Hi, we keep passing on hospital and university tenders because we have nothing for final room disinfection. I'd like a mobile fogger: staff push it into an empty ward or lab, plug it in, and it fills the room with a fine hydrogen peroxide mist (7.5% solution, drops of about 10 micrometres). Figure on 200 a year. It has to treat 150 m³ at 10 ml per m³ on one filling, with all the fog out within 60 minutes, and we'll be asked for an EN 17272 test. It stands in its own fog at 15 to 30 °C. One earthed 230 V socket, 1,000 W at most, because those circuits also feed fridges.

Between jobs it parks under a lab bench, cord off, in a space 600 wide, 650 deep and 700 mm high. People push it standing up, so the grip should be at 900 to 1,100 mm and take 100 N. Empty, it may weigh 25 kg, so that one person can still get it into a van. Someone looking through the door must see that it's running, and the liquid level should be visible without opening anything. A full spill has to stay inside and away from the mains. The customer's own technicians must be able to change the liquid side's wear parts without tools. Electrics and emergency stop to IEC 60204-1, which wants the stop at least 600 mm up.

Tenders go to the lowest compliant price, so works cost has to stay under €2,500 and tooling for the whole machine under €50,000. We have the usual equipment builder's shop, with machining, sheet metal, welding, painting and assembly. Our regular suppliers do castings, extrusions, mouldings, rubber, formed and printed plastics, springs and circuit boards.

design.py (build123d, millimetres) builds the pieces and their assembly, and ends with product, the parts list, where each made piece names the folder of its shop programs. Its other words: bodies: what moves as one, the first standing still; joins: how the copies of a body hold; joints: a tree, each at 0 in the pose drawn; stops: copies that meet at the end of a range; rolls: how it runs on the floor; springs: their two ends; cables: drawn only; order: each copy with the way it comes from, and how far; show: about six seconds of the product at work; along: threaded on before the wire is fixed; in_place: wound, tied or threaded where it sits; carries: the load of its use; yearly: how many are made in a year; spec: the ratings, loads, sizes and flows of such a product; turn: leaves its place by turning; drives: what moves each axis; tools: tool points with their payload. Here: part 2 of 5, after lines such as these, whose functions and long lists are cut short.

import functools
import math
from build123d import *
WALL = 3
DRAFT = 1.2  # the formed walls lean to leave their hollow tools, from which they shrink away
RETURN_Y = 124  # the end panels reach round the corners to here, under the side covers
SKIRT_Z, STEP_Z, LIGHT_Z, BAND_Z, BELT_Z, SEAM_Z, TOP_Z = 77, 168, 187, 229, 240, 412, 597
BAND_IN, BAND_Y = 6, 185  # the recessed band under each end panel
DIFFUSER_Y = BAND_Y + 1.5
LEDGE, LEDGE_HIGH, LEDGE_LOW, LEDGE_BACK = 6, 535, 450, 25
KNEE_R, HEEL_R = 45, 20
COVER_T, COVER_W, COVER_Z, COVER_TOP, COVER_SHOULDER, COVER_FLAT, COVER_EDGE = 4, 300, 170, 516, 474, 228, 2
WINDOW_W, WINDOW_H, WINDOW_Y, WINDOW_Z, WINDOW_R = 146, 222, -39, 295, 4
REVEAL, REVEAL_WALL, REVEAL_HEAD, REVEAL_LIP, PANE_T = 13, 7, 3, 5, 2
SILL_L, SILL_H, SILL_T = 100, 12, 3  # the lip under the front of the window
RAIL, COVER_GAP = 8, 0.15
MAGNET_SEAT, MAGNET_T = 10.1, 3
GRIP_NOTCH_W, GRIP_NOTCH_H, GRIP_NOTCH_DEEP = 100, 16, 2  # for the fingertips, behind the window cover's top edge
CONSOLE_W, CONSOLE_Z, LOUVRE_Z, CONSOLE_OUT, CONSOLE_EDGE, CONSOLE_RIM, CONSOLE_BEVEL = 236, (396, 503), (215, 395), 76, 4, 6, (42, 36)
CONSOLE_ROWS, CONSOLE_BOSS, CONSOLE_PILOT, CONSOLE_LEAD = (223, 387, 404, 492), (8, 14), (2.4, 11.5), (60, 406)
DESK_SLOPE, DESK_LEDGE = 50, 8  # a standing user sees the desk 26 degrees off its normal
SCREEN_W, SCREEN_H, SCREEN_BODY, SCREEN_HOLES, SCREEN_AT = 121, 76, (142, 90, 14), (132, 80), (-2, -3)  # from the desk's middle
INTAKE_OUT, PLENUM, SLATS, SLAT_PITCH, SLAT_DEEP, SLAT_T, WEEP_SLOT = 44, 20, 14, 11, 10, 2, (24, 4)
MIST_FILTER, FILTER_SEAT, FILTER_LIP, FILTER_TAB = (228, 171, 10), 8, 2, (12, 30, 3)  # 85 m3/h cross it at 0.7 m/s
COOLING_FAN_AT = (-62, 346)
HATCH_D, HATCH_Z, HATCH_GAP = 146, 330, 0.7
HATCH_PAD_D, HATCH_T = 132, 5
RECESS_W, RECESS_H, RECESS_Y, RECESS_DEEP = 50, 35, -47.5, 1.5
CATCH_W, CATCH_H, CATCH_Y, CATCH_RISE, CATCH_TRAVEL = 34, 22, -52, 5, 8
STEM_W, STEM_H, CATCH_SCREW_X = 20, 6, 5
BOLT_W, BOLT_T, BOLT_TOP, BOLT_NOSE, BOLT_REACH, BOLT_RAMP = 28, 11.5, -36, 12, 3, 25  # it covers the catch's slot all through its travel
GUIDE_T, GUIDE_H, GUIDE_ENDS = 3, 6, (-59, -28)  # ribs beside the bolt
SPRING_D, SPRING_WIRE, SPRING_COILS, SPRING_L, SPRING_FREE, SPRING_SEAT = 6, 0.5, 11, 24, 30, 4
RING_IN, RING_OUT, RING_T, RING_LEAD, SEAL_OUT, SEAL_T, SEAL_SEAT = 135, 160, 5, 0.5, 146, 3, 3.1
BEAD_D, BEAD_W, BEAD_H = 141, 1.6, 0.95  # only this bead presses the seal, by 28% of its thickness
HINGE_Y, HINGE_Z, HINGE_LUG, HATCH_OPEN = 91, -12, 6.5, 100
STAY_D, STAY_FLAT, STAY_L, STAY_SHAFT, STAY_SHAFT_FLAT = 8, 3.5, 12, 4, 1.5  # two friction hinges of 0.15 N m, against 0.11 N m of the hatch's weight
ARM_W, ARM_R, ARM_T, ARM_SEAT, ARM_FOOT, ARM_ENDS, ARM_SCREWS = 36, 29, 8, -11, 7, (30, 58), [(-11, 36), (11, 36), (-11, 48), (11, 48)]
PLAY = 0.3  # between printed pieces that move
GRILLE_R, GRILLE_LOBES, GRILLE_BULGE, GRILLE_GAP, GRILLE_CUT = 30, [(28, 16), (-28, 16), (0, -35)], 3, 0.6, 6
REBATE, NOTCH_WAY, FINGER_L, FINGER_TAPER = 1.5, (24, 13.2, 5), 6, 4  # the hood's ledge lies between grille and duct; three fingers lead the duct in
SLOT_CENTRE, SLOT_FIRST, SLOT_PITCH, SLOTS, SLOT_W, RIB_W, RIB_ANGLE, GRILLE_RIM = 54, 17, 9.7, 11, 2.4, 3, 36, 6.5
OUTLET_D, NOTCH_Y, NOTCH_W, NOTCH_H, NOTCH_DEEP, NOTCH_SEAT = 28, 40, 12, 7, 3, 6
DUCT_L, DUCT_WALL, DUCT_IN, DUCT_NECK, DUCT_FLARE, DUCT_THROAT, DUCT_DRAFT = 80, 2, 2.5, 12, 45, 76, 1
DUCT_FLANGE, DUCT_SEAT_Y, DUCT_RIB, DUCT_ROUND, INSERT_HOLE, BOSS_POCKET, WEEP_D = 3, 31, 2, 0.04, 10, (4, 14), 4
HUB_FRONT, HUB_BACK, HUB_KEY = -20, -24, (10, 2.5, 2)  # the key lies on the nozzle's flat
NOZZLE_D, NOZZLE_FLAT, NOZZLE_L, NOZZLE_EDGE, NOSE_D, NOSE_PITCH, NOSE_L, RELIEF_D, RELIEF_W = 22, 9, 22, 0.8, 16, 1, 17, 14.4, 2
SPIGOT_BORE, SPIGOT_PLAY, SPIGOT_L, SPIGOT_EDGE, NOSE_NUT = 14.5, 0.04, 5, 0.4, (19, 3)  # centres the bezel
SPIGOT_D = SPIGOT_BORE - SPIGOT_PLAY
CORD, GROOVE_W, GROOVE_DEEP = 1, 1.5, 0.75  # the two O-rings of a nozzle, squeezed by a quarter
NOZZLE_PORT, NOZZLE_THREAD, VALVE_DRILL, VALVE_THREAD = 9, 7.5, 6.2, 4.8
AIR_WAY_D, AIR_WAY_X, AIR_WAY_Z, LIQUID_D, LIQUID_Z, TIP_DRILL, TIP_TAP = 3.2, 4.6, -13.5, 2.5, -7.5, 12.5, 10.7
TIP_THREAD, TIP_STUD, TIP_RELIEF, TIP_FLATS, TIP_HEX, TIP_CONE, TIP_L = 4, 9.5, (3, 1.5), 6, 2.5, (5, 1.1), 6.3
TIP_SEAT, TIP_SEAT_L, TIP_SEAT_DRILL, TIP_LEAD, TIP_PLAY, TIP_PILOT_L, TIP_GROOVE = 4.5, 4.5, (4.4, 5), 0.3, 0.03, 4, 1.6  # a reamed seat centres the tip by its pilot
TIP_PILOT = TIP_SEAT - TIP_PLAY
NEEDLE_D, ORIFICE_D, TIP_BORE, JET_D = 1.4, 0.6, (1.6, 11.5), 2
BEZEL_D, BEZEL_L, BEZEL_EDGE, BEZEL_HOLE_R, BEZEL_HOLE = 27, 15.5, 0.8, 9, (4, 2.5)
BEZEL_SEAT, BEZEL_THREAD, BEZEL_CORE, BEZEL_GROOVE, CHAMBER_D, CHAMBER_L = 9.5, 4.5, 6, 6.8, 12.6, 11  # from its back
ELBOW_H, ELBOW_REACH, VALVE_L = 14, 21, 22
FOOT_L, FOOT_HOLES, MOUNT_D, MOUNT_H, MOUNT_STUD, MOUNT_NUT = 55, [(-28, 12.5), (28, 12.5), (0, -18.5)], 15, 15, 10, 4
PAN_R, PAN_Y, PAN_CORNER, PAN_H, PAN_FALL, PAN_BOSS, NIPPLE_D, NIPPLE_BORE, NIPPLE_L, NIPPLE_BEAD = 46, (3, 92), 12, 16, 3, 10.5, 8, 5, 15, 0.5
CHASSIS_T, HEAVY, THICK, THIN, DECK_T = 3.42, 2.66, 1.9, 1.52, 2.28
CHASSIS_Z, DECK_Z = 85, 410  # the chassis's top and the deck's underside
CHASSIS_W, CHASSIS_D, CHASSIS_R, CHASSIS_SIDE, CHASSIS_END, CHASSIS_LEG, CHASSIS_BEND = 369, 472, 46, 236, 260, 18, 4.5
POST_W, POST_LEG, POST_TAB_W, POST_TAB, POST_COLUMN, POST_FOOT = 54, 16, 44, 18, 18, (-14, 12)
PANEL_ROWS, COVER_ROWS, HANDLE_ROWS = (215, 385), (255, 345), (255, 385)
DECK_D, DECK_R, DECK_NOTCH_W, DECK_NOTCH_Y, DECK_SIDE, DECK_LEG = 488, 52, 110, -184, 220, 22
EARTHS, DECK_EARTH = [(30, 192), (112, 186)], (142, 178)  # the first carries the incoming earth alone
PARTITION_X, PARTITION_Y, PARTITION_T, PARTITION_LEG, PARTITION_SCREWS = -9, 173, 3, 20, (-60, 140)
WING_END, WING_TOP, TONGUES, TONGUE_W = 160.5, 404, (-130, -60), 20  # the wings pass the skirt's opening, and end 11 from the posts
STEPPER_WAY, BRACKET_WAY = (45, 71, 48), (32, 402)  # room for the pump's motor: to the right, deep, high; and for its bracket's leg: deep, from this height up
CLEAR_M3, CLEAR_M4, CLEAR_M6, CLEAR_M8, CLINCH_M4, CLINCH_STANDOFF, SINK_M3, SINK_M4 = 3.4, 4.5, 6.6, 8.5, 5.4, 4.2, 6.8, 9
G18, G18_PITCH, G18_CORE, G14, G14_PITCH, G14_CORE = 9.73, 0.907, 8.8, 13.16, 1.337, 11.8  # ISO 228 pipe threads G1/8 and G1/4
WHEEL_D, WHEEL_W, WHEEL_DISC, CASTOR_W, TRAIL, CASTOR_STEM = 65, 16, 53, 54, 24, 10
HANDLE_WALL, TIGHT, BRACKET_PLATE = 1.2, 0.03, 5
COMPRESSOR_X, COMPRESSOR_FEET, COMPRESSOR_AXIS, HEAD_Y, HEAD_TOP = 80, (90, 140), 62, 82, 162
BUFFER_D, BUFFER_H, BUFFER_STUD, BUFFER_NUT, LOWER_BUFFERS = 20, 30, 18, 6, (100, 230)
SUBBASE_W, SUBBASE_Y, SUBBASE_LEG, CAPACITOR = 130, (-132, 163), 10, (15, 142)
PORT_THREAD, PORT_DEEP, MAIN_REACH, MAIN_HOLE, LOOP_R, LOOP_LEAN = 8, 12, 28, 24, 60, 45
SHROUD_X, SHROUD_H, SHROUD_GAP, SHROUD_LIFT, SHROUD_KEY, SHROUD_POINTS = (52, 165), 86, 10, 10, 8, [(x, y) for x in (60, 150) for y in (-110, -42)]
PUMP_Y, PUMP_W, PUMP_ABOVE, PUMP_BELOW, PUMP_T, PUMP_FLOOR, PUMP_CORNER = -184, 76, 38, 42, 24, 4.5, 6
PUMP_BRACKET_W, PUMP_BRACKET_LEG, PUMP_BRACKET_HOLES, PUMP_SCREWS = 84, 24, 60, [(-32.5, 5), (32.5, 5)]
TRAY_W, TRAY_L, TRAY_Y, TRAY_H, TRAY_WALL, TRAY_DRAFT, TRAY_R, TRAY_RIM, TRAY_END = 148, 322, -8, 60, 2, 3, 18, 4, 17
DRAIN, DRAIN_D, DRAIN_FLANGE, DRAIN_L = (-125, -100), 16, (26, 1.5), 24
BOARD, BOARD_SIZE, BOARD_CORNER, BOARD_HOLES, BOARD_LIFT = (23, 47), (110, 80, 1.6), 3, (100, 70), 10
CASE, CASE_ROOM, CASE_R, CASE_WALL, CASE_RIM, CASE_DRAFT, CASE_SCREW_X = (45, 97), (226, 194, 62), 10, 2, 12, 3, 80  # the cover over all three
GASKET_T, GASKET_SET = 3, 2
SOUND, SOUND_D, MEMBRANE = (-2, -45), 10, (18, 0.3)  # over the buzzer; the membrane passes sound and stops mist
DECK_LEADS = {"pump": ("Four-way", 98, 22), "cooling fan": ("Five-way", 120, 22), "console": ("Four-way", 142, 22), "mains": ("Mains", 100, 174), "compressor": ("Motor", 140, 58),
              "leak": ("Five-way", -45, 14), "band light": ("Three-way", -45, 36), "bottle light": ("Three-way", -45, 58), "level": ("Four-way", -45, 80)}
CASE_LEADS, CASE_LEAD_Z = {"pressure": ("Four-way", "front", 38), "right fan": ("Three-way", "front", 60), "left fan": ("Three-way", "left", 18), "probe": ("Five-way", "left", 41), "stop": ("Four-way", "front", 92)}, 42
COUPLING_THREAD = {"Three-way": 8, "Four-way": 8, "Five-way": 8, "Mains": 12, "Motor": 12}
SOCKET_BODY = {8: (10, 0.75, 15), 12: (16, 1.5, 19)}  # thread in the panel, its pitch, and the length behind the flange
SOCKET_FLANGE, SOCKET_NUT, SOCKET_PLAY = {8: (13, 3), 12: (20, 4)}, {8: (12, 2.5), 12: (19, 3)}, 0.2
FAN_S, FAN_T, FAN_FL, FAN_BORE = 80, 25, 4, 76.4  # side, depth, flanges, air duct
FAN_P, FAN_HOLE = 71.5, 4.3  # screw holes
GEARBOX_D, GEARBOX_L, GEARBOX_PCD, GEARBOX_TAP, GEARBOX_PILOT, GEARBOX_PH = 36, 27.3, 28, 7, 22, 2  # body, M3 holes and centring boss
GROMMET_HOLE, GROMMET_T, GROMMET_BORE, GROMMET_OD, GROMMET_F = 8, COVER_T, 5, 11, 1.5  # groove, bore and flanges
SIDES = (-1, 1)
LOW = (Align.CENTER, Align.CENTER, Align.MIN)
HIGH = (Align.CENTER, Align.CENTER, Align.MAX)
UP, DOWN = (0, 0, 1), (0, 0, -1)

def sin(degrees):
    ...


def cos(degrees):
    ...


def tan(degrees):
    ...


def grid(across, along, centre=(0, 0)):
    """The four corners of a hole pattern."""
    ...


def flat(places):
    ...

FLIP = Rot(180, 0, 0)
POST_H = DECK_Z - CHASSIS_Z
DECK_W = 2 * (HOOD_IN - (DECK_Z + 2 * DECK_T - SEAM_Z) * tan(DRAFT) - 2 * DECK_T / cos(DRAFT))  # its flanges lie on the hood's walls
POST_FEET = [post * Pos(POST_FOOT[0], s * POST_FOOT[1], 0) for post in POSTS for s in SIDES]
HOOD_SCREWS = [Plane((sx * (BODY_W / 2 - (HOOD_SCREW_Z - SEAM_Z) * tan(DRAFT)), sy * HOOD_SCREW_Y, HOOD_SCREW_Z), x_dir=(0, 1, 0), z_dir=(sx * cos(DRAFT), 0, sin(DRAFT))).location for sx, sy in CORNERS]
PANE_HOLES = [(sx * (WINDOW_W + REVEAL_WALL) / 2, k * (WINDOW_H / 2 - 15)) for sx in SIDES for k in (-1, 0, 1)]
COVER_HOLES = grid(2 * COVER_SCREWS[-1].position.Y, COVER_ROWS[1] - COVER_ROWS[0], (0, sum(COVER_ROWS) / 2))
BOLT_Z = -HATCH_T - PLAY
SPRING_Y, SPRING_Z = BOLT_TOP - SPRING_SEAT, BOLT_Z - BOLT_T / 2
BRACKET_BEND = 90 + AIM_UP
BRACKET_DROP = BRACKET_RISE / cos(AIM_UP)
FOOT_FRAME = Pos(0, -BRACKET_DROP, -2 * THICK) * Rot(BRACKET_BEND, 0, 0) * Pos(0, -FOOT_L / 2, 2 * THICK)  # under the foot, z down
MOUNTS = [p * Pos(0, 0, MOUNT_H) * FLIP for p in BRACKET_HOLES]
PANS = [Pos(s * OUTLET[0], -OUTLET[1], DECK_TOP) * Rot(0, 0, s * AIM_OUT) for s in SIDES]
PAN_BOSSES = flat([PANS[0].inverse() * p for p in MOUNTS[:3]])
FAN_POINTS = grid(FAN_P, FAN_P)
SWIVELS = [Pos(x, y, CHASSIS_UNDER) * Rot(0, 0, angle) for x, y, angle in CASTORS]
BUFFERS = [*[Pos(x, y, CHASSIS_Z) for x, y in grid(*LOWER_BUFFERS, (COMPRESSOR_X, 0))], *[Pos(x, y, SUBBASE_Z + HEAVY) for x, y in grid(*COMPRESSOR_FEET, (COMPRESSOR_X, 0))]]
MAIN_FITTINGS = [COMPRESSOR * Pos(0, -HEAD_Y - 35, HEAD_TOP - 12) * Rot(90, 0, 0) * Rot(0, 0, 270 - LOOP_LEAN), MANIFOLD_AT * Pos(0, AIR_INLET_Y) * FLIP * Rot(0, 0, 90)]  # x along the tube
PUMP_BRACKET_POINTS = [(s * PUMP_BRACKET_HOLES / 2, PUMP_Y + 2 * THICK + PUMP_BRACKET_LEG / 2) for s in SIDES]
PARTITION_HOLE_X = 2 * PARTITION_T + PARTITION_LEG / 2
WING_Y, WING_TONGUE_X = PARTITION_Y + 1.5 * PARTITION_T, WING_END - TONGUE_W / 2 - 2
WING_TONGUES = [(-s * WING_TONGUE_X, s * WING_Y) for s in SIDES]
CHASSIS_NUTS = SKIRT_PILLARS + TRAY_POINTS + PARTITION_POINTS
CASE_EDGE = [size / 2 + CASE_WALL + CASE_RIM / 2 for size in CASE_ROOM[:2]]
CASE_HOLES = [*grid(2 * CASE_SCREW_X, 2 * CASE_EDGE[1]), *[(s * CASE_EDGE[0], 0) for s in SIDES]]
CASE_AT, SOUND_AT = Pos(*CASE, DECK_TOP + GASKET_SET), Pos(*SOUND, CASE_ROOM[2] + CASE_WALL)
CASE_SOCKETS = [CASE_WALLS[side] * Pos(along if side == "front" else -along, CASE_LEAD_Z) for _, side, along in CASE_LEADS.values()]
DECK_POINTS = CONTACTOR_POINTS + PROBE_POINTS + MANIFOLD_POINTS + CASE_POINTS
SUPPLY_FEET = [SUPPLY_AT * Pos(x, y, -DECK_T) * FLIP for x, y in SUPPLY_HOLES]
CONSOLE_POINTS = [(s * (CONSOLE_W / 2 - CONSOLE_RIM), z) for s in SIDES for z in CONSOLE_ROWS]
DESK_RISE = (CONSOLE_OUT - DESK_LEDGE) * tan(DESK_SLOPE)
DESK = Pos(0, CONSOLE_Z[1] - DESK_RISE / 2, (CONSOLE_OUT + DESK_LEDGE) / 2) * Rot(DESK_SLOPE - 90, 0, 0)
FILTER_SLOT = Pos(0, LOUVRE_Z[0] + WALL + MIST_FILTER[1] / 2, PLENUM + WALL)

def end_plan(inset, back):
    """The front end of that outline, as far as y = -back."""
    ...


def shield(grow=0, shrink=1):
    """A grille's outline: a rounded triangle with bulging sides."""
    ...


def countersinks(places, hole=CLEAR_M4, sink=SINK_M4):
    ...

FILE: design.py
def make_diffuser():
    with BuildPart() as diffuser:
        with BuildSketch():
            add(end_plan(BAND_IN, DIFFUSER_Y))
            add(end_plan(BAND_IN + WALL, BAND_Y), mode=Mode.SUBTRACT)
        extrude(amount=LIGHT_Z - STEP_Z - PLAY)
    return diffuser.part


def cover_outline():
    half = [(COVER_W / 2, COVER_Z), (COVER_W / 2, COVER_SHOULDER), (COVER_FLAT / 2, COVER_TOP)]
    with BuildSketch() as outline:
        Polygon(*half, *[(-x, z) for x, z in half[::-1]], align=None)
        bottom, shoulders, top = outline.vertices().group_by(Axis.Y)
        fillet(top, KNEE_R - LEDGE)
        fillet(shoulders, HEEL_R)
        fillet(bottom, 2 * COVER_EDGE)
    return outline.sketch


def cover_blank():
    with BuildPart() as cover:
        extrude(cover_outline(), COVER_T)
        fillet(cover.edges().group_by(Axis.Z)[-1], COVER_EDGE)
    return cover.part


def window_outline(sides=0, ends=0):
    with BuildSketch() as outline:
        RectangleRounded(WINDOW_W + 2 * sides, WINDOW_H + 2 * ends, WINDOW_R)
    return outline.sketch


def grip_notch():
    """It runs out through the cover's top edge."""
    with BuildSketch() as notch:
        with Locations((0, COVER_TOP - GRIP_NOTCH_H)):
            RectangleRounded(GRIP_NOTCH_W, GRIP_NOTCH_H + 8, 6, align=(Align.CENTER, Align.MIN))
    return notch.sketch


def make_window_cover():
    with BuildPart() as cover:
        add(cover_blank())
        extrude(Pos(-WINDOW_Y, WINDOW_Z) * window_outline(), COVER_T, mode=Mode.SUBTRACT)
        extrude(grip_notch(), GRIP_NOTCH_DEEP, mode=Mode.SUBTRACT)
        with Locations(*COVER_HOLES):  # seats of the magnets
            Cylinder(MAGNET_SEAT / 2, MAGNET_T, align=LOW, mode=Mode.SUBTRACT)
    return cover.part


def make_sill():
    with BuildPart() as sill:
        Box(SILL_L, SILL_H, SILL_T, align=(Align.MAX, Align.MAX, Align.MIN))
    return sill.part


def service_holes():
    """The service cover's round holes by size."""
    return {CLEAR_M4: COVER_HOLES + grid(FAN_P, FAN_P, COOLING_FAN_AT), GROMMET_HOLE: [CONSOLE_LEAD], FAN_BORE: [COOLING_FAN_AT]}


def make_service_cover():
    with BuildPart() as cover:
        add(cover_blank())
        for d, points in service_holes().items():
            with Locations(*points):
                Hole(d / 2)
        add(countersinks([Pos(x, y) * FLIP for x, y in CONSOLE_POINTS], CLEAR_M3, SINK_M3), mode=Mode.SUBTRACT)
    return cover.part


def housing_body(side, inset, bevel=None):
    """Console or louvre as a solid, from its outline seen from the side: its outside, or with an inset the room inside it."""
    with BuildPart() as body:
        with BuildSketch(Plane.ZY):
            Polygon((-2 * WALL, side[0][1]), *side, (-2 * WALL, side[-1][1]), align=None)
            offset(amount=-inset, kind=Kind.INTERSECTION)
        extrude(amount=CONSOLE_W / 2 - inset, both=True)
        if bevel:
            split(bisect_by=bevel.offset(-inset), keep=Keep.BOTTOM)
        if not inset:
            fillet([edge for edge in body.edges() if edge.bounding_box().max.Z > 0], CONSOLE_EDGE)
        split(bisect_by=Plane.XY, keep=Keep.TOP)
    return body.part


def housing_points(low, high):
    return [(x, z) for x, z in CONSOLE_POINTS if low < z < high]


def housing_rim(*spans):
    """The back of console or louvre, or of both for their gasket."""
    bottom, top = spans[0][0], spans[-1][1]
    with BuildSketch() as rim:
        with Locations((0, (bottom + top) / 2)):
            RectangleRounded(CONSOLE_W, top - bottom, CONSOLE_EDGE)
        for low, high in spans:
            with Locations((0, (low + high) / 2)):
                Rectangle(CONSOLE_W - 2 * CONSOLE_RIM, high - low - 2 * CONSOLE_RIM, mode=Mode.SUBTRACT)
        with Locations(*housing_points(bottom, top)):
            Circle(CONSOLE_BOSS[0] / 2)
    return rim.sketch


def housing(side, bevel=None):
    span, outside = (side[0][1], side[-1][1]), housing_body(side, 0, bevel)
    with BuildPart() as shell:
        add(outside)
        add(housing_body(side, WALL, bevel), mode=Mode.SUBTRACT)
        extrude(housing_rim(span), WALL)
        with Locations(*housing_points(*span)):
            Cylinder(CONSOLE_BOSS[0] / 2, CONSOLE_BOSS[1], align=LOW)
            Cylinder(CONSOLE_PILOT[0] / 2, CONSOLE_PILOT[1], align=LOW, mode=Mode.SUBTRACT)
        add(outside, mode=Mode.INTERSECT)
    return shell.part


def make_console():
    (low, high), (across, deep) = CONSOLE_Z, CONSOLE_BEVEL
    with BuildPart() as console:
        add(housing([(CONSOLE_OUT, low), (CONSOLE_OUT, high - DESK_RISE), (DESK_LEDGE, high)], Plane((across - CONSOLE_W / 2, 0, CONSOLE_OUT), z_dir=(-deep, 0, across))))
        with BuildSketch(Plane(DESK)):
            with Locations(SCREEN_AT):
                RectangleRounded(SCREEN_W + 1, SCREEN_H + 1, 2.5)
            with Locations(*grid(*SCREEN_HOLES, SCREEN_AT)):
                Circle(CLEAR_M3 / 2)
        extrude(amount=-WALL, mode=Mode.SUBTRACT)
    return console.part


def make_louvre():  # the mist that its filter catches runs out through the floor, outside the cabinet
    (low, high), (width, height, deep) = LOUVRE_Z, MIST_FILTER
    clear = (width - 2 * FILTER_SEAT, height - 2 * FILTER_SEAT)
    with BuildPart() as louvre:
        add(housing([(INTAKE_OUT, low), (INTAKE_OUT, high)]))
        with BuildSketch(Plane.XY.offset(PLENUM)):  # the filter's seat
            with Locations((0, (low + high) / 2)):
                Rectangle(CONSOLE_W - WALL, high - low - WALL)
            with Locations((0, FILTER_SLOT.position.Y)):
                Rectangle(*clear, mode=Mode.SUBTRACT)
                Rectangle(WALL, height)
        extrude(amount=WALL)
        with Locations(FILTER_SLOT):  # the window behind the slats
            Box(*clear, INTAKE_OUT, align=LOW, mode=Mode.SUBTRACT)
        with BuildSketch(Plane.ZY):
            for k in range(SLATS):
                foot, back = low + WALL + FILTER_SEAT + (k + 0.5) * SLAT_PITCH, INTAKE_OUT - SLAT_DEEP
                Polygon((INTAKE_OUT, foot), (INTAKE_OUT, foot + SLAT_T), (back, foot + SLAT_DEEP + SLAT_T), (back, foot + SLAT_DEEP), align=None)
        extrude(amount=CONSOLE_W / 2 - CONSOLE_EDGE, both=True)
        with Locations((0, FILTER_SLOT.position.Y, INTAKE_OUT)):  # mullion
            Box(WALL, height, SLAT_DEEP, align=HIGH)
        with Locations(FILTER_SLOT * Pos(width / 2, FILTER_LIP + PLAY)):  # the filter is lifted over a lip, and drawn out to the rear
            Box(2 * WALL, height + 2 * PLAY, deep + 2 * PLAY, align=(Align.MIN, Align.CENTER, Align.MIN), mode=Mode.SUBTRACT)
        with Locations(*[(k * width / 3, low, PLENUM + WALL + deep + WEEP_SLOT[1] / 2) for k in (-1, 0, 1)]):
            Box(WEEP_SLOT[0], 2 * WALL, WEEP_SLOT[1], mode=Mode.SUBTRACT)
    return louvre.part


def make_console_gasket():
    with BuildPart() as gasket:
        extrude(pierced(housing_rim(LOUVRE_Z, CONSOLE_Z), [(CLEAR_M3, CONSOLE_POINTS), (GROMMET_OD + 1, [CONSOLE_LEAD])]), GASKET_T)
    return gasket.part


def make_screen_gasket():
    with BuildSketch() as frame:
        RectangleRounded(*SCREEN_BODY[:2], 3)
        RectangleRounded(SCREEN_W + 1, SCREEN_H + 1, 2.5, mode=Mode.SUBTRACT)
    with BuildPart() as gasket:
        extrude(pierced(frame.sketch, [(CLEAR_M3, grid(*SCREEN_HOLES))]), GASKET_T)
    return gasket.part


def make_mist_filter():  # its frame and fleece are drawn as one
    with BuildPart() as cassette:
        Box(*MIST_FILTER, align=LOW)
        with Locations((MIST_FILTER[0] / 2, 0, MIST_FILTER[2] / 2)):
            Box(*FILTER_TAB, align=(Align.MIN, Align.CENTER, Align.CENTER))
    return cassette.part


def make_window_frame():
    with BuildPart() as frame:
        extrude(window_outline(REVEAL_WALL, REVEAL_HEAD), -REVEAL)
        extrude(window_outline(), WALL - REVEAL, mode=Mode.SUBTRACT)
        extrude(window_outline(-REVEAL_LIP, -REVEAL_LIP), -REVEAL, mode=Mode.SUBTRACT)
        with Locations(*[(x, y, -REVEAL) for x, y in PANE_HOLES]):
            Cylinder(0.9, 7, align=LOW, mode=Mode.SUBTRACT)
    return frame.part


def make_pane():
    with BuildPart() as pane:
        with BuildSketch():
            add(window_outline(REVEAL_WALL, REVEAL_HEAD))
            with Locations(*PANE_HOLES):
                Circle(1.3, mode=Mode.SUBTRACT)
        extrude(amount=PANE_T)
    return pane.part


def make_cover_rail():  # carries the window cover on the skirt, between the end panels
    with BuildPart() as rail:
        Box(2 * RETURN_Y - 3, RAIL, RAIL)
    return rail.part


# Hatch

def make_hatch():
    with BuildPart() as hatch:
        Cylinder(HATCH_D / 2, WALL, align=HIGH)
        fillet(hatch.edges().sort_by(Axis.Z)[-1], 0.8)
        chamfer(hatch.edges().sort_by(Axis.Z)[0], 2.1)  # clears the panel as it swings
        Cylinder(HATCH_PAD_D / 2, HATCH_T, align=HIGH)
        with BuildSketch(Plane.XY.offset(-WALL)):
            Circle(BEAD_D / 2)
            Circle(BEAD_D / 2 - BEAD_W, mode=Mode.SUBTRACT)
        extrude(amount=-BEAD_H)
        with Locations(*[(s * ((BOLT_W + GUIDE_T) / 2 + PLAY), sum(GUIDE_ENDS) / 2, -HATCH_T) for s in SIDES]):
            Box(GUIDE_T, GUIDE_ENDS[1] - GUIDE_ENDS[0], GUIDE_H, align=HIGH)
        with Locations((0, sum(ARM_ENDS) / 2, -WALL)):  # seat of the hinge arm
            Box(ARM_W, ARM_ENDS[1] - ARM_ENDS[0], -ARM_SEAT - WALL, align=HIGH)
        with Locations((0, SPRING_Y + SPRING_L - 1, -WALL)):  # seat of the spring
            Box(SPRING_D + 6, 10, BOLT_T + PLAY + HATCH_T - WALL, align=HIGH)
        with Locations((0, SPRING_Y + SPRING_L, SPRING_Z + SPRING_D / 2 + PLAY)):
            Box(SPRING_D + 2 * PLAY, 10, BOLT_T, align=(Align.CENTER, Align.MAX, Align.MAX), mode=Mode.SUBTRACT)
        with BuildSketch():
            with Locations((0, RECESS_Y)):
                RectangleRounded(RECESS_W, RECESS_H, 6)
        extrude(amount=-RECESS_DEEP, mode=Mode.SUBTRACT)
        with BuildSketch():  # its ends stop the catch
            with Locations((0, CATCH_Y + CATCH_TRAVEL / 2)):
                RectangleRounded(STEM_W + 2 * PLAY, STEM_H + CATCH_TRAVEL, 1)
        extrude(amount=-HATCH_T, mode=Mode.SUBTRACT)
        with Locations(*[(x, y, ARM_SEAT) for x, y in ARM_SCREWS]):
            Cylinder(1.15, 9, align=LOW, mode=Mode.SUBTRACT)
    return hatch.part


def make_catch():
    with BuildPart() as catch:
        with BuildSketch(Plane.XY.offset(-RECESS_DEEP + 0.1)):
            RectangleRounded(CATCH_W, CATCH_H, 5)
        extrude(amount=CATCH_RISE + RECESS_DEEP, taper=25)
        fillet(catch.edges().group_by(Axis.Z)[-1], 1)
        with BuildSketch():
            RectangleRounded(STEM_W, STEM_H, 1)
        extrude(amount=BOLT_Z)
        with Locations(*[(s * CATCH_SCREW_X, 0, BOLT_Z) for s in SIDES]):
            Cylinder(0.9, 7.5, align=LOW, mode=Mode.SUBTRACT)
    return catch.part


def make_catch_bolt():
    heel, tip, face, back = 4 - RING_IN / 2, -RING_IN / 2 - BOLT_REACH, -WALL - RING_T - 0.1, BOLT_Z - BOLT_T
    with BuildPart() as bolt:
        with Locations((0, (BOLT_TOP + heel) / 2, BOLT_Z)):
            Box(BOLT_W, BOLT_TOP - heel, BOLT_T, align=HIGH)
        chamfer(bolt.edges().filter_by(Axis.X).group_by(Axis.Z)[-1], 1)
        with BuildSketch(Plane.YZ):  # the nose's ramp lifts it as the hatch is pushed shut
            Polygon((heel, face), (tip, face), (tip + (face - back) * tan(BOLT_RAMP), back), (heel, back), align=None)
        extrude(amount=BOLT_NOSE / 2, both=True)
        with Locations(Location((0, BOLT_TOP, SPRING_Z), (90, 0, 0))):
            Cylinder(SPRING_D / 2 + PLAY, SPRING_SEAT, align=LOW, mode=Mode.SUBTRACT)
        with Locations(*[(s * CATCH_SCREW_X, CATCH_Y, back) for s in SIDES]):
            Cylinder(1.3, BOLT_T, align=LOW, mode=Mode.SUBTRACT)
            Cylinder(2.5, BOLT_T - 3.5, align=LOW, mode=Mode.SUBTRACT)
    return bolt.part


def make_catch_spring():
    with BuildPart() as spring:
        Cylinder(SPRING_D / 2, SPRING_L, align=LOW)
        Cylinder(SPRING_D / 2 - SPRING_WIRE, SPRING_L, align=LOW, mode=Mode.SUBTRACT)
    return spring.part


def flatted(d, flat_at, grow=0):
    """A round section with a flat on its +y side."""
    with BuildSketch() as section:
        Circle(d / 2 + grow)
        with Locations((0, flat_at + grow)):
            Rectangle(d, d, align=(Align.CENTER, Align.MIN), mode=Mode.SUBTRACT)
    return section.sketch


def make_hatch_frame():
    with BuildPart() as frame:
        with Locations((0, 0, -WALL)):
            Cylinder(RING_OUT / 2, 2 * RING_T, align=HIGH)
            Cylinder(RING_IN / 2, 2 * RING_T, align=HIGH, mode=Mode.SUBTRACT)
        with Locations((0, 0, -WALL - RING_T)):  # gaps for the hinge arm and the bolt
            Box(ARM_W + 2 * PLAY, 2 * RING_OUT, RING_T, align=HIGH, mode=Mode.SUBTRACT)
        with BuildSketch(Plane.YZ.offset(ARM_W / 2 + PLAY)):
            with Locations((HINGE_Y, HINGE_Z)):
                Circle(HINGE_LUG)
            Polygon((RING_IN / 2, -WALL - 1), (RING_IN / 2, -WALL - 2 * RING_T), (HINGE_Y, HINGE_Z - HINGE_LUG), (HINGE_Y, HINGE_Z + HINGE_LUG), (RING_OUT / 2, -WALL - 1), align=None)
            with Locations(Location((HINGE_Y, HINGE_Z), -90)):
                add(flatted(STAY_D, STAY_FLAT, 0.05), mode=Mode.SUBTRACT)
        mirror(extrude(amount=STAY_L), Plane.YZ)
        with Locations((0, 0, -WALL)):
            Cylinder(SEAL_OUT / 2 + 0.5, SEAL_SEAT, align=HIGH, mode=Mode.SUBTRACT)
        with Locations((0, 0, -WALL - SEAL_SEAT)):  # lead-in for the bolt
            Cone(RING_IN / 2 - RING_LEAD, RING_IN / 2 + RING_LEAD, 2 * RING_LEAD / tan(BOLT_RAMP), align=HIGH, mode=Mode.SUBTRACT)
    return frame.part


def make_hatch_seal():  # soft open-cell polyurethane, 4 kPa: the bead meets 3 N
    with BuildPart() as seal:
        Cylinder(SEAL_OUT / 2, SEAL_T, align=LOW)
        Cylinder(RING_IN / 2 + RING_LEAD, SEAL_T, align=LOW, mode=Mode.SUBTRACT)
    return seal.part


def make_stay_barrel():  # its spring clips grip the shaft
    with BuildPart() as barrel:
        extrude(flatted(STAY_D, STAY_FLAT), STAY_L)
        chamfer(barrel.faces().sort_by(Axis.Z)[0].edges(), 0.3)
        Cylinder((STAY_SHAFT - TIGHT) / 2, STAY_L - 1, align=LOW, mode=Mode.SUBTRACT)
    return barrel.part


def make_stay_shaft():
    with BuildPart() as shaft:
        extrude(flatted(STAY_SHAFT, STAY_SHAFT_FLAT), -STAY_L)
        chamfer(shaft.faces().sort_by(Axis.Z)[0].edges(), 0.3)
        Cylinder(STAY_SHAFT / 2, STAY_L - 1.1, align=LOW)
    return shaft.part


def make_hinge_arm():  # a gooseneck about the hinge; fully open, its spoke lies on the hatch frame
    spoke, reach = -HINGE_Z - WALL - RING_T, ARM_R + ARM_T
    with BuildPart() as arm:
        with BuildSketch(Plane.YZ):
            Circle(reach)
            Circle(ARM_R, mode=Mode.SUBTRACT)
            Polygon((0, 0), *[(-2 * reach * cos(a), -2 * reach * sin(a)) for a in (0, HATCH_OPEN / 2, HATCH_OPEN)], align=None, mode=Mode.INTERSECT)
            with Locations(Rot(0, 0, HATCH_OPEN)):
                Rectangle(reach, 2 * spoke, align=(Align.MAX, Align.CENTER))
            Circle(spoke)
            with Locations((-ARM_R - 1, ARM_SEAT - HINGE_Z)):
                Rectangle(HINGE_Y - ARM_R - 1 - ARM_ENDS[0], ARM_FOOT, align=(Align.MAX, Align.MAX))
            add(flatted(STAY_SHAFT, STAY_SHAFT_FLAT, 0.05), rotation=-90, mode=Mode.SUBTRACT)
        extrude(amount=ARM_W / 2, both=True)
        with Locations(*[(x, y - HINGE_Y, ARM_SEAT - HINGE_Z) for x, y in ARM_SCREWS]):
            Cylinder(CLEAR_M3 / 2, ARM_FOOT, align=HIGH, mode=Mode.SUBTRACT)
    return arm.part


# Outlets

def grille_face(outlet, grow=0):
    with BuildSketch() as slots:
        with Locations((0, SLOT_CENTRE)):
            for k in reversed(range(SLOTS)):
                Circle(SLOT_FIRST + k * SLOT_PITCH + SLOT_W / 2)
                Circle(SLOT_FIRST + k * SLOT_PITCH - SLOT_W / 2, mode=Mode.SUBTRACT)
            for k in range(-2, 3):
                Rectangle(RIB_W, 4 * SLOT_CENTRE + 40, rotation=k * RIB_ANGLE, mode=Mode.SUBTRACT)
        add(shield(-GRILLE_RIM), mode=Mode.INTERSECT)
        if outlet:
            Circle(OUTLET_D / 2 + 2, mode=Mode.SUBTRACT)
            with Locations((0, NOTCH_Y)):
                RectangleRounded(NOTCH_W + 5, NOTCH_H + 6, 2, mode=Mode.SUBTRACT)
    with BuildSketch() as face:
        add(shield(grow))
        add([slot for slot in slots.faces() if slot.area > 15], mode=Mode.SUBTRACT)
    return face.sketch


def grille_plate(outlet, grow=0):
    """Its rim lies in the hood's rebate, and its body in the opening."""
    with BuildPart() as plate:
        extrude(grille_face(outlet, grow), -WALL)
        chamfer(plate.faces().sort_by(Axis.Z)[-1].outer_wire().edges(), 0.6)
        with BuildSketch(Plane.XY.offset(-REBATE)):
            add(shield(1))
            add(shield(-DUCT_IN - DUCT_WALL - PLAY), mode=Mode.SUBTRACT)
        extrude(amount=-WALL, mode=Mode.SUBTRACT)
    return plate.part


def make_outlet_grille():
    spigot = GRILLE_R - DUCT_IN - DUCT_WALL - PLAY
    with BuildPart() as grille:
        add(grille_plate(True))
        with BuildSketch(Plane.XY.offset(-REBATE)):  # boss of the screw
            with Locations((0, NOTCH_Y)):
                RectangleRounded(NOTCH_W + 4, NOTCH_H + 5, 2)
        extrude(amount=REBATE - WALL)
        with BuildSketch(Plane.XY.offset(-WALL)):  # spigot into the duct
            add(shield(spigot - GRILLE_R))
            add(shield(spigot - GRILLE_R - 1.5), mode=Mode.SUBTRACT)
            with Locations((0, NOTCH_Y)):
                RectangleRounded(NOTCH_W + 4, NOTCH_H + 5, 2)
            add(shield(spigot - GRILLE_R), mode=Mode.INTERSECT)
        extrude(amount=WALL - NOTCH_SEAT)
        for x, y in GRILLE_LOBES:  # lead-in fingers
            out = Vector(x, y).normalized()
            with BuildSketch(Plane((x, y, 0), x_dir=out, z_dir=out.cross(Vector(UP)))):
                edge, root, end = spigot - 0.2, spigot - FINGER_TAPER - 1.5, -NOTCH_SEAT - FINGER_L
                Polygon((root, -WALL), (root, end), (spigot - FINGER_TAPER, end), (edge, -NOTCH_SEAT), (edge, -WALL), align=None)
            extrude(amount=RIB_W / 3, both=True)
        with BuildSketch():
            with Locations((0, NOTCH_Y)):
                RectangleRounded(NOTCH_W, NOTCH_H, 2)
        extrude(amount=-NOTCH_DEEP, mode=Mode.SUBTRACT)
        with Locations((0, NOTCH_Y)):
            Hole(CLEAR_M3 / 2)
        Hole(OUTLET_D / 2)
    return grille.part


def make_intake_grille():  # glued into the hood's rebate
    with BuildPart() as grille:
        add(grille_plate(False, GRILLE_GAP - 0.1))
    return grille.part


def duct_throat(inset, z):
    """The round part of the duct at a depth: it opens toward the fan, for the core to draw."""
    return Pos(0, 0, z) * shield(DUCT_THROAT / 2 - GRILLE_R - inset - (z + DUCT_FLARE) * tan(DUCT_DRAFT), DUCT_ROUND)


def duct_body(inset):
    mouth = [Pos(0, 0, -z) * shield(-DUCT_IN - inset - (z - WALL) * tan(DUCT_DRAFT)) for z in (WALL, DUCT_NECK)]
    with BuildPart() as body:
        loft([*mouth, duct_throat(inset, -DUCT_FLARE), duct_throat(inset, -DUCT_L)], ruled=True)
    return body.part


def duct_core():
    """The room behind the hub."""
    with BuildPart() as core:
        loft([duct_throat(DUCT_WALL, z) for z in (-DUCT_FLARE, -DUCT_L)], ruled=True)
        with BuildSketch(Plane.XY.offset(-DUCT_FLARE)):
            RegularPolygon(DUCT_THROAT / 2 - DUCT_WALL, 6)
        extrude(amount=DUCT_FLARE + HUB_BACK, taper=3 * DUCT_DRAFT)
        with Locations((0, NOZZLE_FLAT + 0.15, HUB_BACK)):
            Box(*HUB_KEY, align=(Align.CENTER, Align.MIN, Align.MAX), mode=Mode.SUBTRACT)
    return core.part


def flange_face(reach):
    """The flange seen from the side: a low roof for the slides to draw from, with flat seats for the nuts."""
    seat = DUCT_FLANGE - DUCT_L
    with BuildSketch(Plane.YZ) as section:
        Polygon((-reach, -DUCT_L), (reach, -DUCT_L), (reach, seat), (DUCT_SEAT_Y, seat), (0, seat + DUCT_SEAT_Y * tan(DUCT_DRAFT)), (-DUCT_SEAT_Y, seat), (-reach, seat), align=None)
    return section.sketch


def side_pins():
    """The ways for the two hoses, and a pocket that cores out the screw's boss."""
    with BuildPart() as pins:
        with BuildSketch(Plane.XZ):
            with Locations((0, HUB_BACK + LIQUID_Z - 7)):
                SlotCenterToCenter(14, 5.5, rotation=90)
            with Locations((0, HUB_BACK - NOZZLE_L - ELBOW_H)):
                Circle(4)
        extrude(amount=-FAN_S)
        with BuildSketch(Plane.XZ.offset(BOSS_POCKET[0] / 2 - NOTCH_Y)):
            with Locations((0, -NOTCH_SEAT - INSERT_HOLE - DUCT_WALL)):
                RectangleRounded(*BOSS_POCKET, 1, align=(Align.CENTER, Align.MAX))
        extrude(amount=-NOTCH_Y)
    return pins.part


def weep_pin():
    """The hole at the lowest place of the duct's mouth, over the pan."""
    with BuildPart() as pin:
        with Locations(Location((0, GRILLE_LOBES[2][1], -DUCT_NECK), (90, 0, 0))):
            Cylinder(WEEP_D / 2, GRILLE_R, align=LOW)
    return pin.part


def duct_blank():
    with BuildPart() as inside:
        with BuildSketch(Plane.XY.offset(HUB_FRONT)):  # the nozzle's hub on three ribs
            Circle(NOZZLE_D / 2 + 3)
            for angle in (60, 180, 300):
                Rectangle(DUCT_RIB, FAN_S, rotation=angle, align=(Align.CENTER, Align.MIN))
        extrude(amount=DUCT_FLARE + HUB_FRONT, dir=DOWN, taper=-DUCT_DRAFT * 0.6)
        with BuildSketch(Plane.XY.offset(-NOTCH_SEAT)):  # boss of the grille's screw
            with Locations((0, NOTCH_Y - 4)):
                Rectangle(8, 12, align=(Align.CENTER, Align.MIN))
        extrude(amount=DUCT_FLARE - NOTCH_SEAT, dir=DOWN, taper=-DUCT_DRAFT * 0.6)
        add(duct_body(DUCT_WALL / 2), mode=Mode.INTERSECT)
    with BuildPart() as duct:
        extrude(flange_face(FAN_S), FAN_S, both=True)
        with BuildSketch(Plane.XY.offset(-DUCT_L)):
            RectangleRounded(FAN_S + 2, FAN_S + 2, 5)
            with Locations(*FAN_POINTS):
                Circle(CLEAR_M4 / 2, mode=Mode.SUBTRACT)
        extrude(amount=2 * DUCT_FLANGE, taper=DUCT_DRAFT, mode=Mode.INTERSECT)
        add(duct_body(0))
        add(duct_body(DUCT_WALL), mode=Mode.SUBTRACT)
        add(inside.part)
        add(duct_core(), mode=Mode.SUBTRACT)
        Cylinder(NOSE_D / 2 + 0.2, -2 * HUB_BACK, mode=Mode.SUBTRACT)
        with Locations((0, NOTCH_Y, -NOTCH_SEAT)):  # for a heat-set insert
            Cylinder(2, INSERT_HOLE, align=HIGH, mode=Mode.SUBTRACT)
    return duct.part


def make_duct():  # leads the fan's air round the nozzle, and carries nozzle and grille
    with BuildPart() as duct:
        add(duct_blank())
        add([side_pins(), weep_pin()], mode=Mode.SUBTRACT)
    return duct.part


def drilled(d, deep):
    """A blind hole from z = 0 down, with the drill's point."""
    with BuildPart() as hole:
        Cylinder(d / 2, deep, align=HIGH)
        with Locations((0, 0, -deep)):
            Cone(0, d / 2, d / 2 / tan(59), align=HIGH)
    return hole.part


def make_nozzle():  # liquid from the side to the tip on the axis; air from the back, by two drillings beside it
    with BuildPart() as nozzle:
        with BuildSketch(Plane.XZ):
            Polygon((0, -NOZZLE_L), (NOZZLE_D / 2 - NOZZLE_EDGE, -NOZZLE_L), (NOZZLE_D / 2, NOZZLE_EDGE - NOZZLE_L), (NOZZLE_D / 2, 0), (RELIEF_D / 2, 0), (RELIEF_D / 2, RELIEF_W), (NOSE_D / 2, RELIEF_W),
                    (NOSE_D / 2, NOSE_L - SPIGOT_L - (NOSE_D - SPIGOT_D) / 2), (SPIGOT_D / 2, NOSE_L - SPIGOT_L), (SPIGOT_D / 2, NOSE_L - SPIGOT_EDGE), (SPIGOT_D / 2 - SPIGOT_EDGE, NOSE_L), (0, NOSE_L), align=None)
        revolve(axis=Axis.Z)
        with Locations((0, 0, NOSE_L)):  # seat and M4 for the tip
            add([drilled(3.3, TIP_DRILL), drilled(LIQUID_D, NOSE_L - LIQUID_Z)], mode=Mode.SUBTRACT)
            for d, deep in ((TIP_THREAD, TIP_TAP), TIP_SEAT_DRILL, (TIP_SEAT, TIP_SEAT_L)):
                Cylinder(d / 2, deep, align=HIGH, mode=Mode.SUBTRACT)
            Cone(TIP_SEAT / 2, TIP_SEAT / 2 + TIP_LEAD, TIP_LEAD, align=HIGH, mode=Mode.SUBTRACT)
        with Locations(*[(s * AIR_WAY_X, 0, NOSE_L) for s in SIDES]):
            add(drilled(AIR_WAY_D, NOSE_L - AIR_WAY_Z), mode=Mode.SUBTRACT)
        with Locations(Pos(0, 0, -NOZZLE_L) * FLIP):  # G1/8 air port
            add(drilled(G18_CORE, NOZZLE_PORT), mode=Mode.SUBTRACT)
            Cylinder(G18 / 2, NOZZLE_THREAD, align=HIGH, mode=Mode.SUBTRACT)
        with Locations(Location((0, NOZZLE_FLAT, LIQUID_Z), (-90, 0, 0))):  # seat and M5 port of the check valve
            Box(NOZZLE_D, -2 * LIQUID_Z, NOZZLE_D, align=LOW, mode=Mode.SUBTRACT)
            add([drilled(4.2, VALVE_DRILL), drilled(TIP_BORE[0], NOZZLE_FLAT - 0.5)], mode=Mode.SUBTRACT)
            Cylinder(2.5, VALVE_THREAD, align=HIGH, mode=Mode.SUBTRACT)
    return nozzle.part


def make_nozzle_tip():  # screws out from the front for cleaning; the O-ring on its pilot parts air from liquid
    relief = -TIP_PILOT_L - TIP_RELIEF[1]
    with BuildPart() as tip:
        with BuildSketch(Plane.XZ):
            Polygon((0, -TIP_STUD), (TIP_THREAD / 2 - 0.5, -TIP_STUD), (TIP_THREAD / 2, 0.5 - TIP_STUD), (TIP_THREAD / 2, relief), (TIP_RELIEF[0] / 2, relief), (TIP_RELIEF[0] / 2, -TIP_PILOT_L),
                    (TIP_PILOT / 2, -TIP_PILOT_L), (TIP_PILOT / 2, 0), (TIP_CONE[0] / 2, 0), (TIP_CONE[0] / 2, TIP_HEX), (NEEDLE_D / 2, TIP_HEX + TIP_CONE[1]), (NEEDLE_D / 2, TIP_L), (0, TIP_L), align=None)
            with Locations((TIP_SEAT / 2 - GROOVE_DEEP, -TIP_GROOVE)):
                Rectangle(CORD, GROOVE_W, align=(Align.MIN, Align.MAX), mode=Mode.SUBTRACT)
        revolve(axis=Axis.Z)
        extrude(hexagon(TIP_FLATS), TIP_HEX)
        with Locations(Pos(0, 0, -TIP_STUD) * FLIP):
            add(drilled(*TIP_BORE), mode=Mode.SUBTRACT)
        Hole(ORIFICE_D / 2)
    return tip.part

def make_bezel():  # the nozzle's air cap: centred and sealed on the nose's spigot, stopped on its face, and screwed off from the front
    with BuildPart() as bezel:
        Cylinder(BEZEL_D / 2, BEZEL_L, align=LOW)
        chamfer(bezel.edges().sort_by(Axis.Z)[-1], BEZEL_EDGE)
        Cylinder(NOSE_D / 2, BEZEL_THREAD, align=LOW, mode=Mode.SUBTRACT)
        Cylinder((NOSE_D - NOSE_PITCH) / 2, BEZEL_CORE, align=LOW, mode=Mode.SUBTRACT)
        Cylinder(SPIGOT_BORE / 2, BEZEL_SEAT, align=LOW, mode=Mode.SUBTRACT)
        with Locations((0, 0, BEZEL_GROOVE)):
            Cylinder(SPIGOT_BORE / 2 + GROOVE_DEEP, GROOVE_W, align=LOW, mode=Mode.SUBTRACT)
        with Locations(FLIP):
            add(drilled(CHAMBER_D, CHAMBER_L), mode=Mode.SUBTRACT)
        Hole(JET_D / 2)
        with Locations((0, 0, BEZEL_L)):  # for a pin spanner
            with PolarLocations(BEZEL_HOLE_R, 4, 45):
                add(drilled(*BEZEL_HOLE), mode=Mode.SUBTRACT)
    return bezel.part


def make_o_ring(bore):
    with BuildPart() as ring:
        Torus((bore + CORD) / 2, CORD / 2)
    return ring.part


def pan_body(inset):
    """The pan as a solid: its outside, or with an inset the room inside it."""
    front, back = PAN_Y
    with BuildPart() as body:
        with BuildSketch():
            with Locations((0, front)):
                Circle(PAN_R - inset)
                Rectangle(2 * (PAN_R - inset), back - front - inset, align=(Align.CENTER, Align.MIN))
            fillet(vertices().group_by(Axis.Y)[-1], PAN_CORNER - inset)
        extrude(amount=PAN_H)
        with BuildSketch(Plane.XZ):  # the floor falls to the drain
            Polygon((0, inset), (NIPPLE_D, inset), (2 * back, inset + (2 * back - NIPPLE_D) * tan(PAN_FALL)), (2 * back, PAN_H), (0, PAN_H), align=None)
        revolve(axis=Axis.Z, mode=Mode.INTERSECT)
    return body.part


def nipple():
    """For a hose of 7 mm bore, with a bead at its end."""
    with BuildPart() as stub:
        Cylinder(NIPPLE_D / 2, NIPPLE_L, align=LOW)
        with Locations((0, 0, NIPPLE_L)):
            Cone(NIPPLE_D / 2 + NIPPLE_BEAD, NIPPLE_D / 2 - NIPPLE_BEAD, NIPPLE_D / 2, align=HIGH)
    return stub.part


def make_outlet_pan():  # catches what drips from duct, fan, valve and bracket; its hose leads in front of the partition to the gutter
    with BuildPart() as pan:
        add(pan_body(0))
        add(pan_body(TRAY_WALL), mode=Mode.SUBTRACT)
        with Locations(*PAN_BOSSES):
            Cylinder(MOUNT_D / 2, PAN_BOSS, align=LOW)
            Hole(CLEAR_M4 / 2)
        with Locations(FLIP):
            add(nipple())
        Hole(NIPPLE_BORE / 2)
    return pan.part


# Frame

def flange(origin, out, up, width, leg, t, angle=90, radius=None):
    """A bend, of inner radius t unless one is given, and its leg, from the middle of a sheet's edge on the face away from the fold."""
    edge = Plane(origin, x_dir=out, z_dir=up)
    axis = Axis(edge.from_local_coords((0, 0, t + (radius or t))), -edge.y_dir)
    with BuildSketch(Plane(edge.from_local_coords((0, 0, t / 2)), x_dir=edge.y_dir, z_dir=out)) as section:
        Rectangle(width, t)
    with BuildPart() as fold:
        revolve(section.sketch, axis, angle)
        extrude(section.sketch.rotate(axis, angle), leg)
    return fold.part


def pierced(outline, holes):
    """An outline less round holes, given as pairs of a diameter and its points."""
    with BuildSketch() as blank:
        add(outline)
        for d, points in holes:
            with Locations(*points):
                Circle(d / 2, mode=Mode.SUBTRACT)
    return blank.sketch


def make_chassis():  # the closed floor of the mains bay
    with BuildSketch() as outline:
        RectangleRounded(CHASSIS_W, CHASSIS_D, CHASSIS_R)
        with Locations(*[(x / 2, y) for x, y in WING_TONGUES]):
            Rectangle(TONGUE_W + 1, PARTITION_T + 0.6, mode=Mode.SUBTRACT)
    holes = [(CASTOR_STEM + 0.5, flat(SWIVELS)), (CLEAR_M4, flat(POST_FEET)), (CLINCH_M4, CHASSIS_NUTS), (CLEAR_M6, flat(BUFFERS[:4])), (4, EARTHS), (DRAIN_D + 0.5, [DRAIN])]
    with BuildPart() as chassis:
        extrude(pierced(outline.sketch, holes), CHASSIS_T)
        for s in SIDES:
            add(flange((s * CHASSIS_W / 2, 0, 0), (s, 0, 0), UP, CHASSIS_SIDE, CHASSIS_LEG, CHASSIS_T, radius=CHASSIS_BEND))
            add(flange((0, s * CHASSIS_D / 2, 0), (0, s, 0), UP, CHASSIS_END, CHASSIS_LEG, CHASSIS_T, radius=CHASSIS_BEND))
    return chassis.part


def make_post():
    web, bend = POST_W - 4 * THIN, 2 * THIN
    with BuildSketch() as outline:
        with Locations((0, POST_H / 2)):
            Rectangle(web, POST_H - 2 * bend)
    holes = [(s * POST_COLUMN, z - CHASSIS_Z) for s in SIDES for z in PANEL_ROWS + COVER_ROWS]
    with BuildPart() as post:
        extrude(Plane.YZ * pierced(outline.sketch, [(CLINCH_M4, holes)]), -THIN)
        for s, end in zip(SIDES, (bend, POST_H - bend)):
            add(flange((0, s * web / 2, POST_H / 2), (0, s, 0), (-1, 0, 0), POST_H - 2 * bend, POST_LEG, THIN))
            add(flange((0, 0, end), (0, 0, s), (-1, 0, 0), POST_TAB_W, POST_TAB, THIN))
        with Locations(*[(POST_FOOT[0], s * POST_FOOT[1]) for s in SIDES]):
            Cylinder(CLINCH_M4 / 2, POST_H, align=LOW, mode=Mode.SUBTRACT)
    return post.part


def socket_hole(kind):
    return SOCKET_BODY[COUPLING_THREAD[kind]][0] + SOCKET_PLAY


def make_deck():  # roofs the mains bay: each hole over it is shut by a socket, a gasket, a tongue or a screw
    with BuildSketch() as outline:
        RectangleRounded(DECK_W, DECK_D, DECK_R)
        with Locations((0, DECK_NOTCH_Y)):  # room for the hatch's hinge and the liquid lines
            RectangleRounded(DECK_NOTCH_W, DECK_NOTCH_W, 10, align=(Align.CENTER, Align.MAX), mode=Mode.SUBTRACT)
        with Locations(*[Location((PARTITION_X + PARTITION_T / 2, y), 90) for y in TONGUES], *WING_TONGUES):
            SlotCenterToCenter(TONGUE_W, PARTITION_T + 0.6, mode=Mode.SUBTRACT)
    holes = [(CLEAR_M4, flat(POST_FEET) + PUMP_BRACKET_POINTS + flat(MOUNTS)), (CLINCH_M4, DECK_POINTS + SHROUD_POINTS), (CLEAR_M3, flat(SUPPLY_FEET)), (CLINCH_STANDOFF, grid(*BOARD_HOLES, BOARD)),
             (NIPPLE_D + 2, flat(PANS)), (MAIN_HOLE, flat(MAIN_FITTINGS[1:])), (4, [DECK_EARTH]), *[(socket_hole(kind), [(x, y)]) for kind, x, y in DECK_LEADS.values()]]
    with BuildPart() as deck:
        extrude(pierced(outline.sketch, holes), DECK_T)
        for s in SIDES:  # they lean with the hood's walls
            add(flange((s * DECK_W / 2, 0, 0), (s, 0, 0), UP, DECK_SIDE, DECK_LEG, DECK_T, 90 + DRAFT))
        with Locations(*[Pos(0, 0, -DECK_Z) * p for p in HOOD_SCREWS]):
            Cylinder(CLINCH_M4 / 2, 3 * WALL, align=HIGH, mode=Mode.SUBTRACT)
    return deck.part


def make_sub_base():
    length, middle = SUBBASE_Y[1] - SUBBASE_Y[0], sum(SUBBASE_Y) / 2
    with BuildSketch() as outline:
        with Locations((0, middle)):
            Rectangle(SUBBASE_W, length)
        RectangleRounded(70, 100, 10, mode=Mode.SUBTRACT)
    with BuildPart() as base:
        extrude(pierced(outline.sketch, [(CLEAR_M6, grid(*LOWER_BUFFERS) + grid(*COMPRESSOR_FEET)), (CLEAR_M8, [CAPACITOR])]), HEAVY)
        for s in SIDES:
            add(flange((s * SUBBASE_W / 2, middle, 0), (s, 0, 0), UP, length, SUBBASE_LEG, HEAVY))
    return base.part


def make_nozzle_bracket():
    width = FAN_S + 6
    with BuildSketch() as outline:
        with Locations((0, -BRACKET_DROP)):
            Rectangle(width, BRACKET_DROP + width / 2, align=(Align.CENTER, Align.MIN))
        fillet(outline.vertices().group_by(Axis.Y)[-1], 6)
    with BuildPart() as bracket:
        extrude(pierced(outline.sketch, [(FAN_BORE, [(0, 0)]), (CLEAR_M4, FAN_POINTS)]), -THICK)
        add(flange((0, -BRACKET_DROP, 0), (0, -1, 0), DOWN, width, FOOT_L, THICK, BRACKET_BEND))
        with Locations(*[FOOT_FRAME * Pos(x, y) for x, y in FOOT_HOLES]):
            Cylinder(CLINCH_M4 / 2, THICK, align=HIGH, mode=Mode.SUBTRACT)
    return bracket.part


def make_pump_bracket():  # a fork round the gearbox
    top = DECK_Z - HATCH_Z - 2 * THICK
    with BuildSketch() as outline:
        with Locations((0, -PUMP_BELOW)):
            Rectangle(PUMP_BRACKET_W, top + PUMP_BELOW, align=(Align.CENTER, Align.MIN))
            SlotCenterToCenter(2 * PUMP_BELOW, GEARBOX_D + 2, rotation=90, mode=Mode.SUBTRACT)
        fillet(outline.vertices().group_by(Axis.Y)[0], 6)
    with BuildPart() as bracket:
        extrude(pierced(outline.sketch, [(CLEAR_M4, PUMP_SCREWS)]), -THICK)
        add(flange((0, top, 0), (0, 1, 0), DOWN, PUMP_BRACKET_W, PUMP_BRACKET_LEG, THICK))
        with Locations(*[Location((x, top + 2 * THICK, PUMP_Y - y), (90, 0, 0)) for x, y in PUMP_BRACKET_POINTS]):
            Cylinder(CLINCH_M4 / 2, THICK, align=LOW, mode=Mode.SUBTRACT)
    return bracket.part


def make_partition():  # walls the compressor, the capacitor and the inlet off from hatch and window, from post to post; its tongues stand in deck and chassis
    bend, top, reach = 2 * PARTITION_T, WING_TOP - CHASSIS_Z, POST_H + DECK_T
    stepper = HATCH_Z - CHASSIS_Z - STEPPER_WAY[2] / 2
    with BuildPart() as partition:
        with BuildSketch(Plane.YZ):
            with Locations((0, bend)):
                Rectangle(2 * PARTITION_Y, POST_H - bend - 1, align=(Align.CENTER, Align.MIN))
            with Locations(*[(y, reach) for y in TONGUES]):
                Rectangle(TONGUE_W, 8, align=(Align.CENTER, Align.MAX))
            with Locations((PUMP_Y, stepper)):
                Rectangle(*STEPPER_WAY[1:], align=(Align.MIN, Align.MIN), mode=Mode.SUBTRACT)
            with Locations((PUMP_Y, BRACKET_WAY[1] - CHASSIS_Z)):
                Rectangle(BRACKET_WAY[0], POST_H, align=(Align.MIN, Align.MIN), mode=Mode.SUBTRACT)
        extrude(amount=PARTITION_T)
        add(flange((0, 0, bend), DOWN, (1, 0, 0), 2 * (PARTITION_Y - bend), PARTITION_LEG, PARTITION_T))
        add(flange((0, -PARTITION_Y, (stepper + bend) / 2), (0, -1, 0), (1, 0, 0), stepper - bend, WING_END - PARTITION_X - bend, PARTITION_T))
        add(flange((PARTITION_T, PARTITION_Y, (top + bend) / 2), (0, 1, 0), (-1, 0, 0), top - bend, WING_END + PARTITION_X - PARTITION_T, PARTITION_T))
        with Locations((WING_END - PARTITION_X, -WING_Y, stepper)):  # the pump's bracket covers what is left open beside it
            Box(WING_END - STEPPER_WAY[0], PARTITION_T, top - stepper, align=(Align.MAX, Align.CENTER, Align.MIN))
        for x, y in WING_TONGUES:
            with Locations((x - PARTITION_X, y, top)):
                Box(TONGUE_W, PARTITION_T, reach - top, align=LOW)
            with Locations((x / 2 - PARTITION_X, y, bend)):
                Box(TONGUE_W, PARTITION_T, bend + CHASSIS_T, align=HIGH)
        with Locations(*[(PARTITION_HOLE_X, y) for y in PARTITION_SCREWS]):
            Cylinder(CLEAR_M4 / 2, PARTITION_T, align=LOW, mode=Mode.SUBTRACT)
    return partition.part


def case_body(inset):
    """The electrics' cover as a solid: its outside, or with an inset the room inside it."""
    grow = CASE_WALL - inset
    with BuildPart() as body:
        with BuildSketch():
            RectangleRounded(CASE_ROOM[0] + 2 * grow, CASE_ROOM[1] + 2 * grow, CASE_R + grow)
        extrude(amount=CASE_ROOM[2] + grow, taper=CASE_DRAFT)
        fillet(body.edges().group_by(Axis.Z)[-1], 4 + grow)
    return body.part


def case_rim():
    with BuildSketch() as rim:
        Rectangle(2 * CASE_EDGE[0] + CASE_RIM, 2 * CASE_EDGE[1] + CASE_RIM)
        RectangleRounded(*CASE_ROOM[:2], CASE_R, mode=Mode.SUBTRACT)
    return pierced(rim.sketch, [(CLEAR_M4, CASE_HOLES)])


def make_electrics_cover():  # keeps the fog from supply, contactor and board; their 10 W leave through it and the deck
    with BuildPart() as cover:
        add(case_body(0))
        add(case_body(CASE_WALL), mode=Mode.SUBTRACT)
        extrude(case_rim(), CASE_WALL)
        with Locations(SOUND_AT):
            Hole(SOUND_D / 2)
        for (kind, _, _), place in zip(CASE_LEADS.values(), CASE_SOCKETS):
            with Locations(place):
                Hole(socket_hole(kind) / 2, 2 * CASE_WALL)
    return cover.part


def make_cover_gasket():
    with BuildPart() as gasket:
        extrude(case_rim(), GASKET_T)
    return gasket.part


# Liquid and air

def tray_body(inset):
    with BuildPart() as tub:
        with BuildSketch(Plane.XY.offset(TRAY_H + TRAY_WALL)):
            RectangleRounded(TRAY_W - 2 * inset, TRAY_L - 2 * inset, TRAY_R - inset)
        extrude(amount=TRAY_H + TRAY_WALL - inset, dir=DOWN, taper=TRAY_DRAFT)
        fillet(tub.edges().group_by(Axis.Z)[0], 7 - inset)
    return tub.part
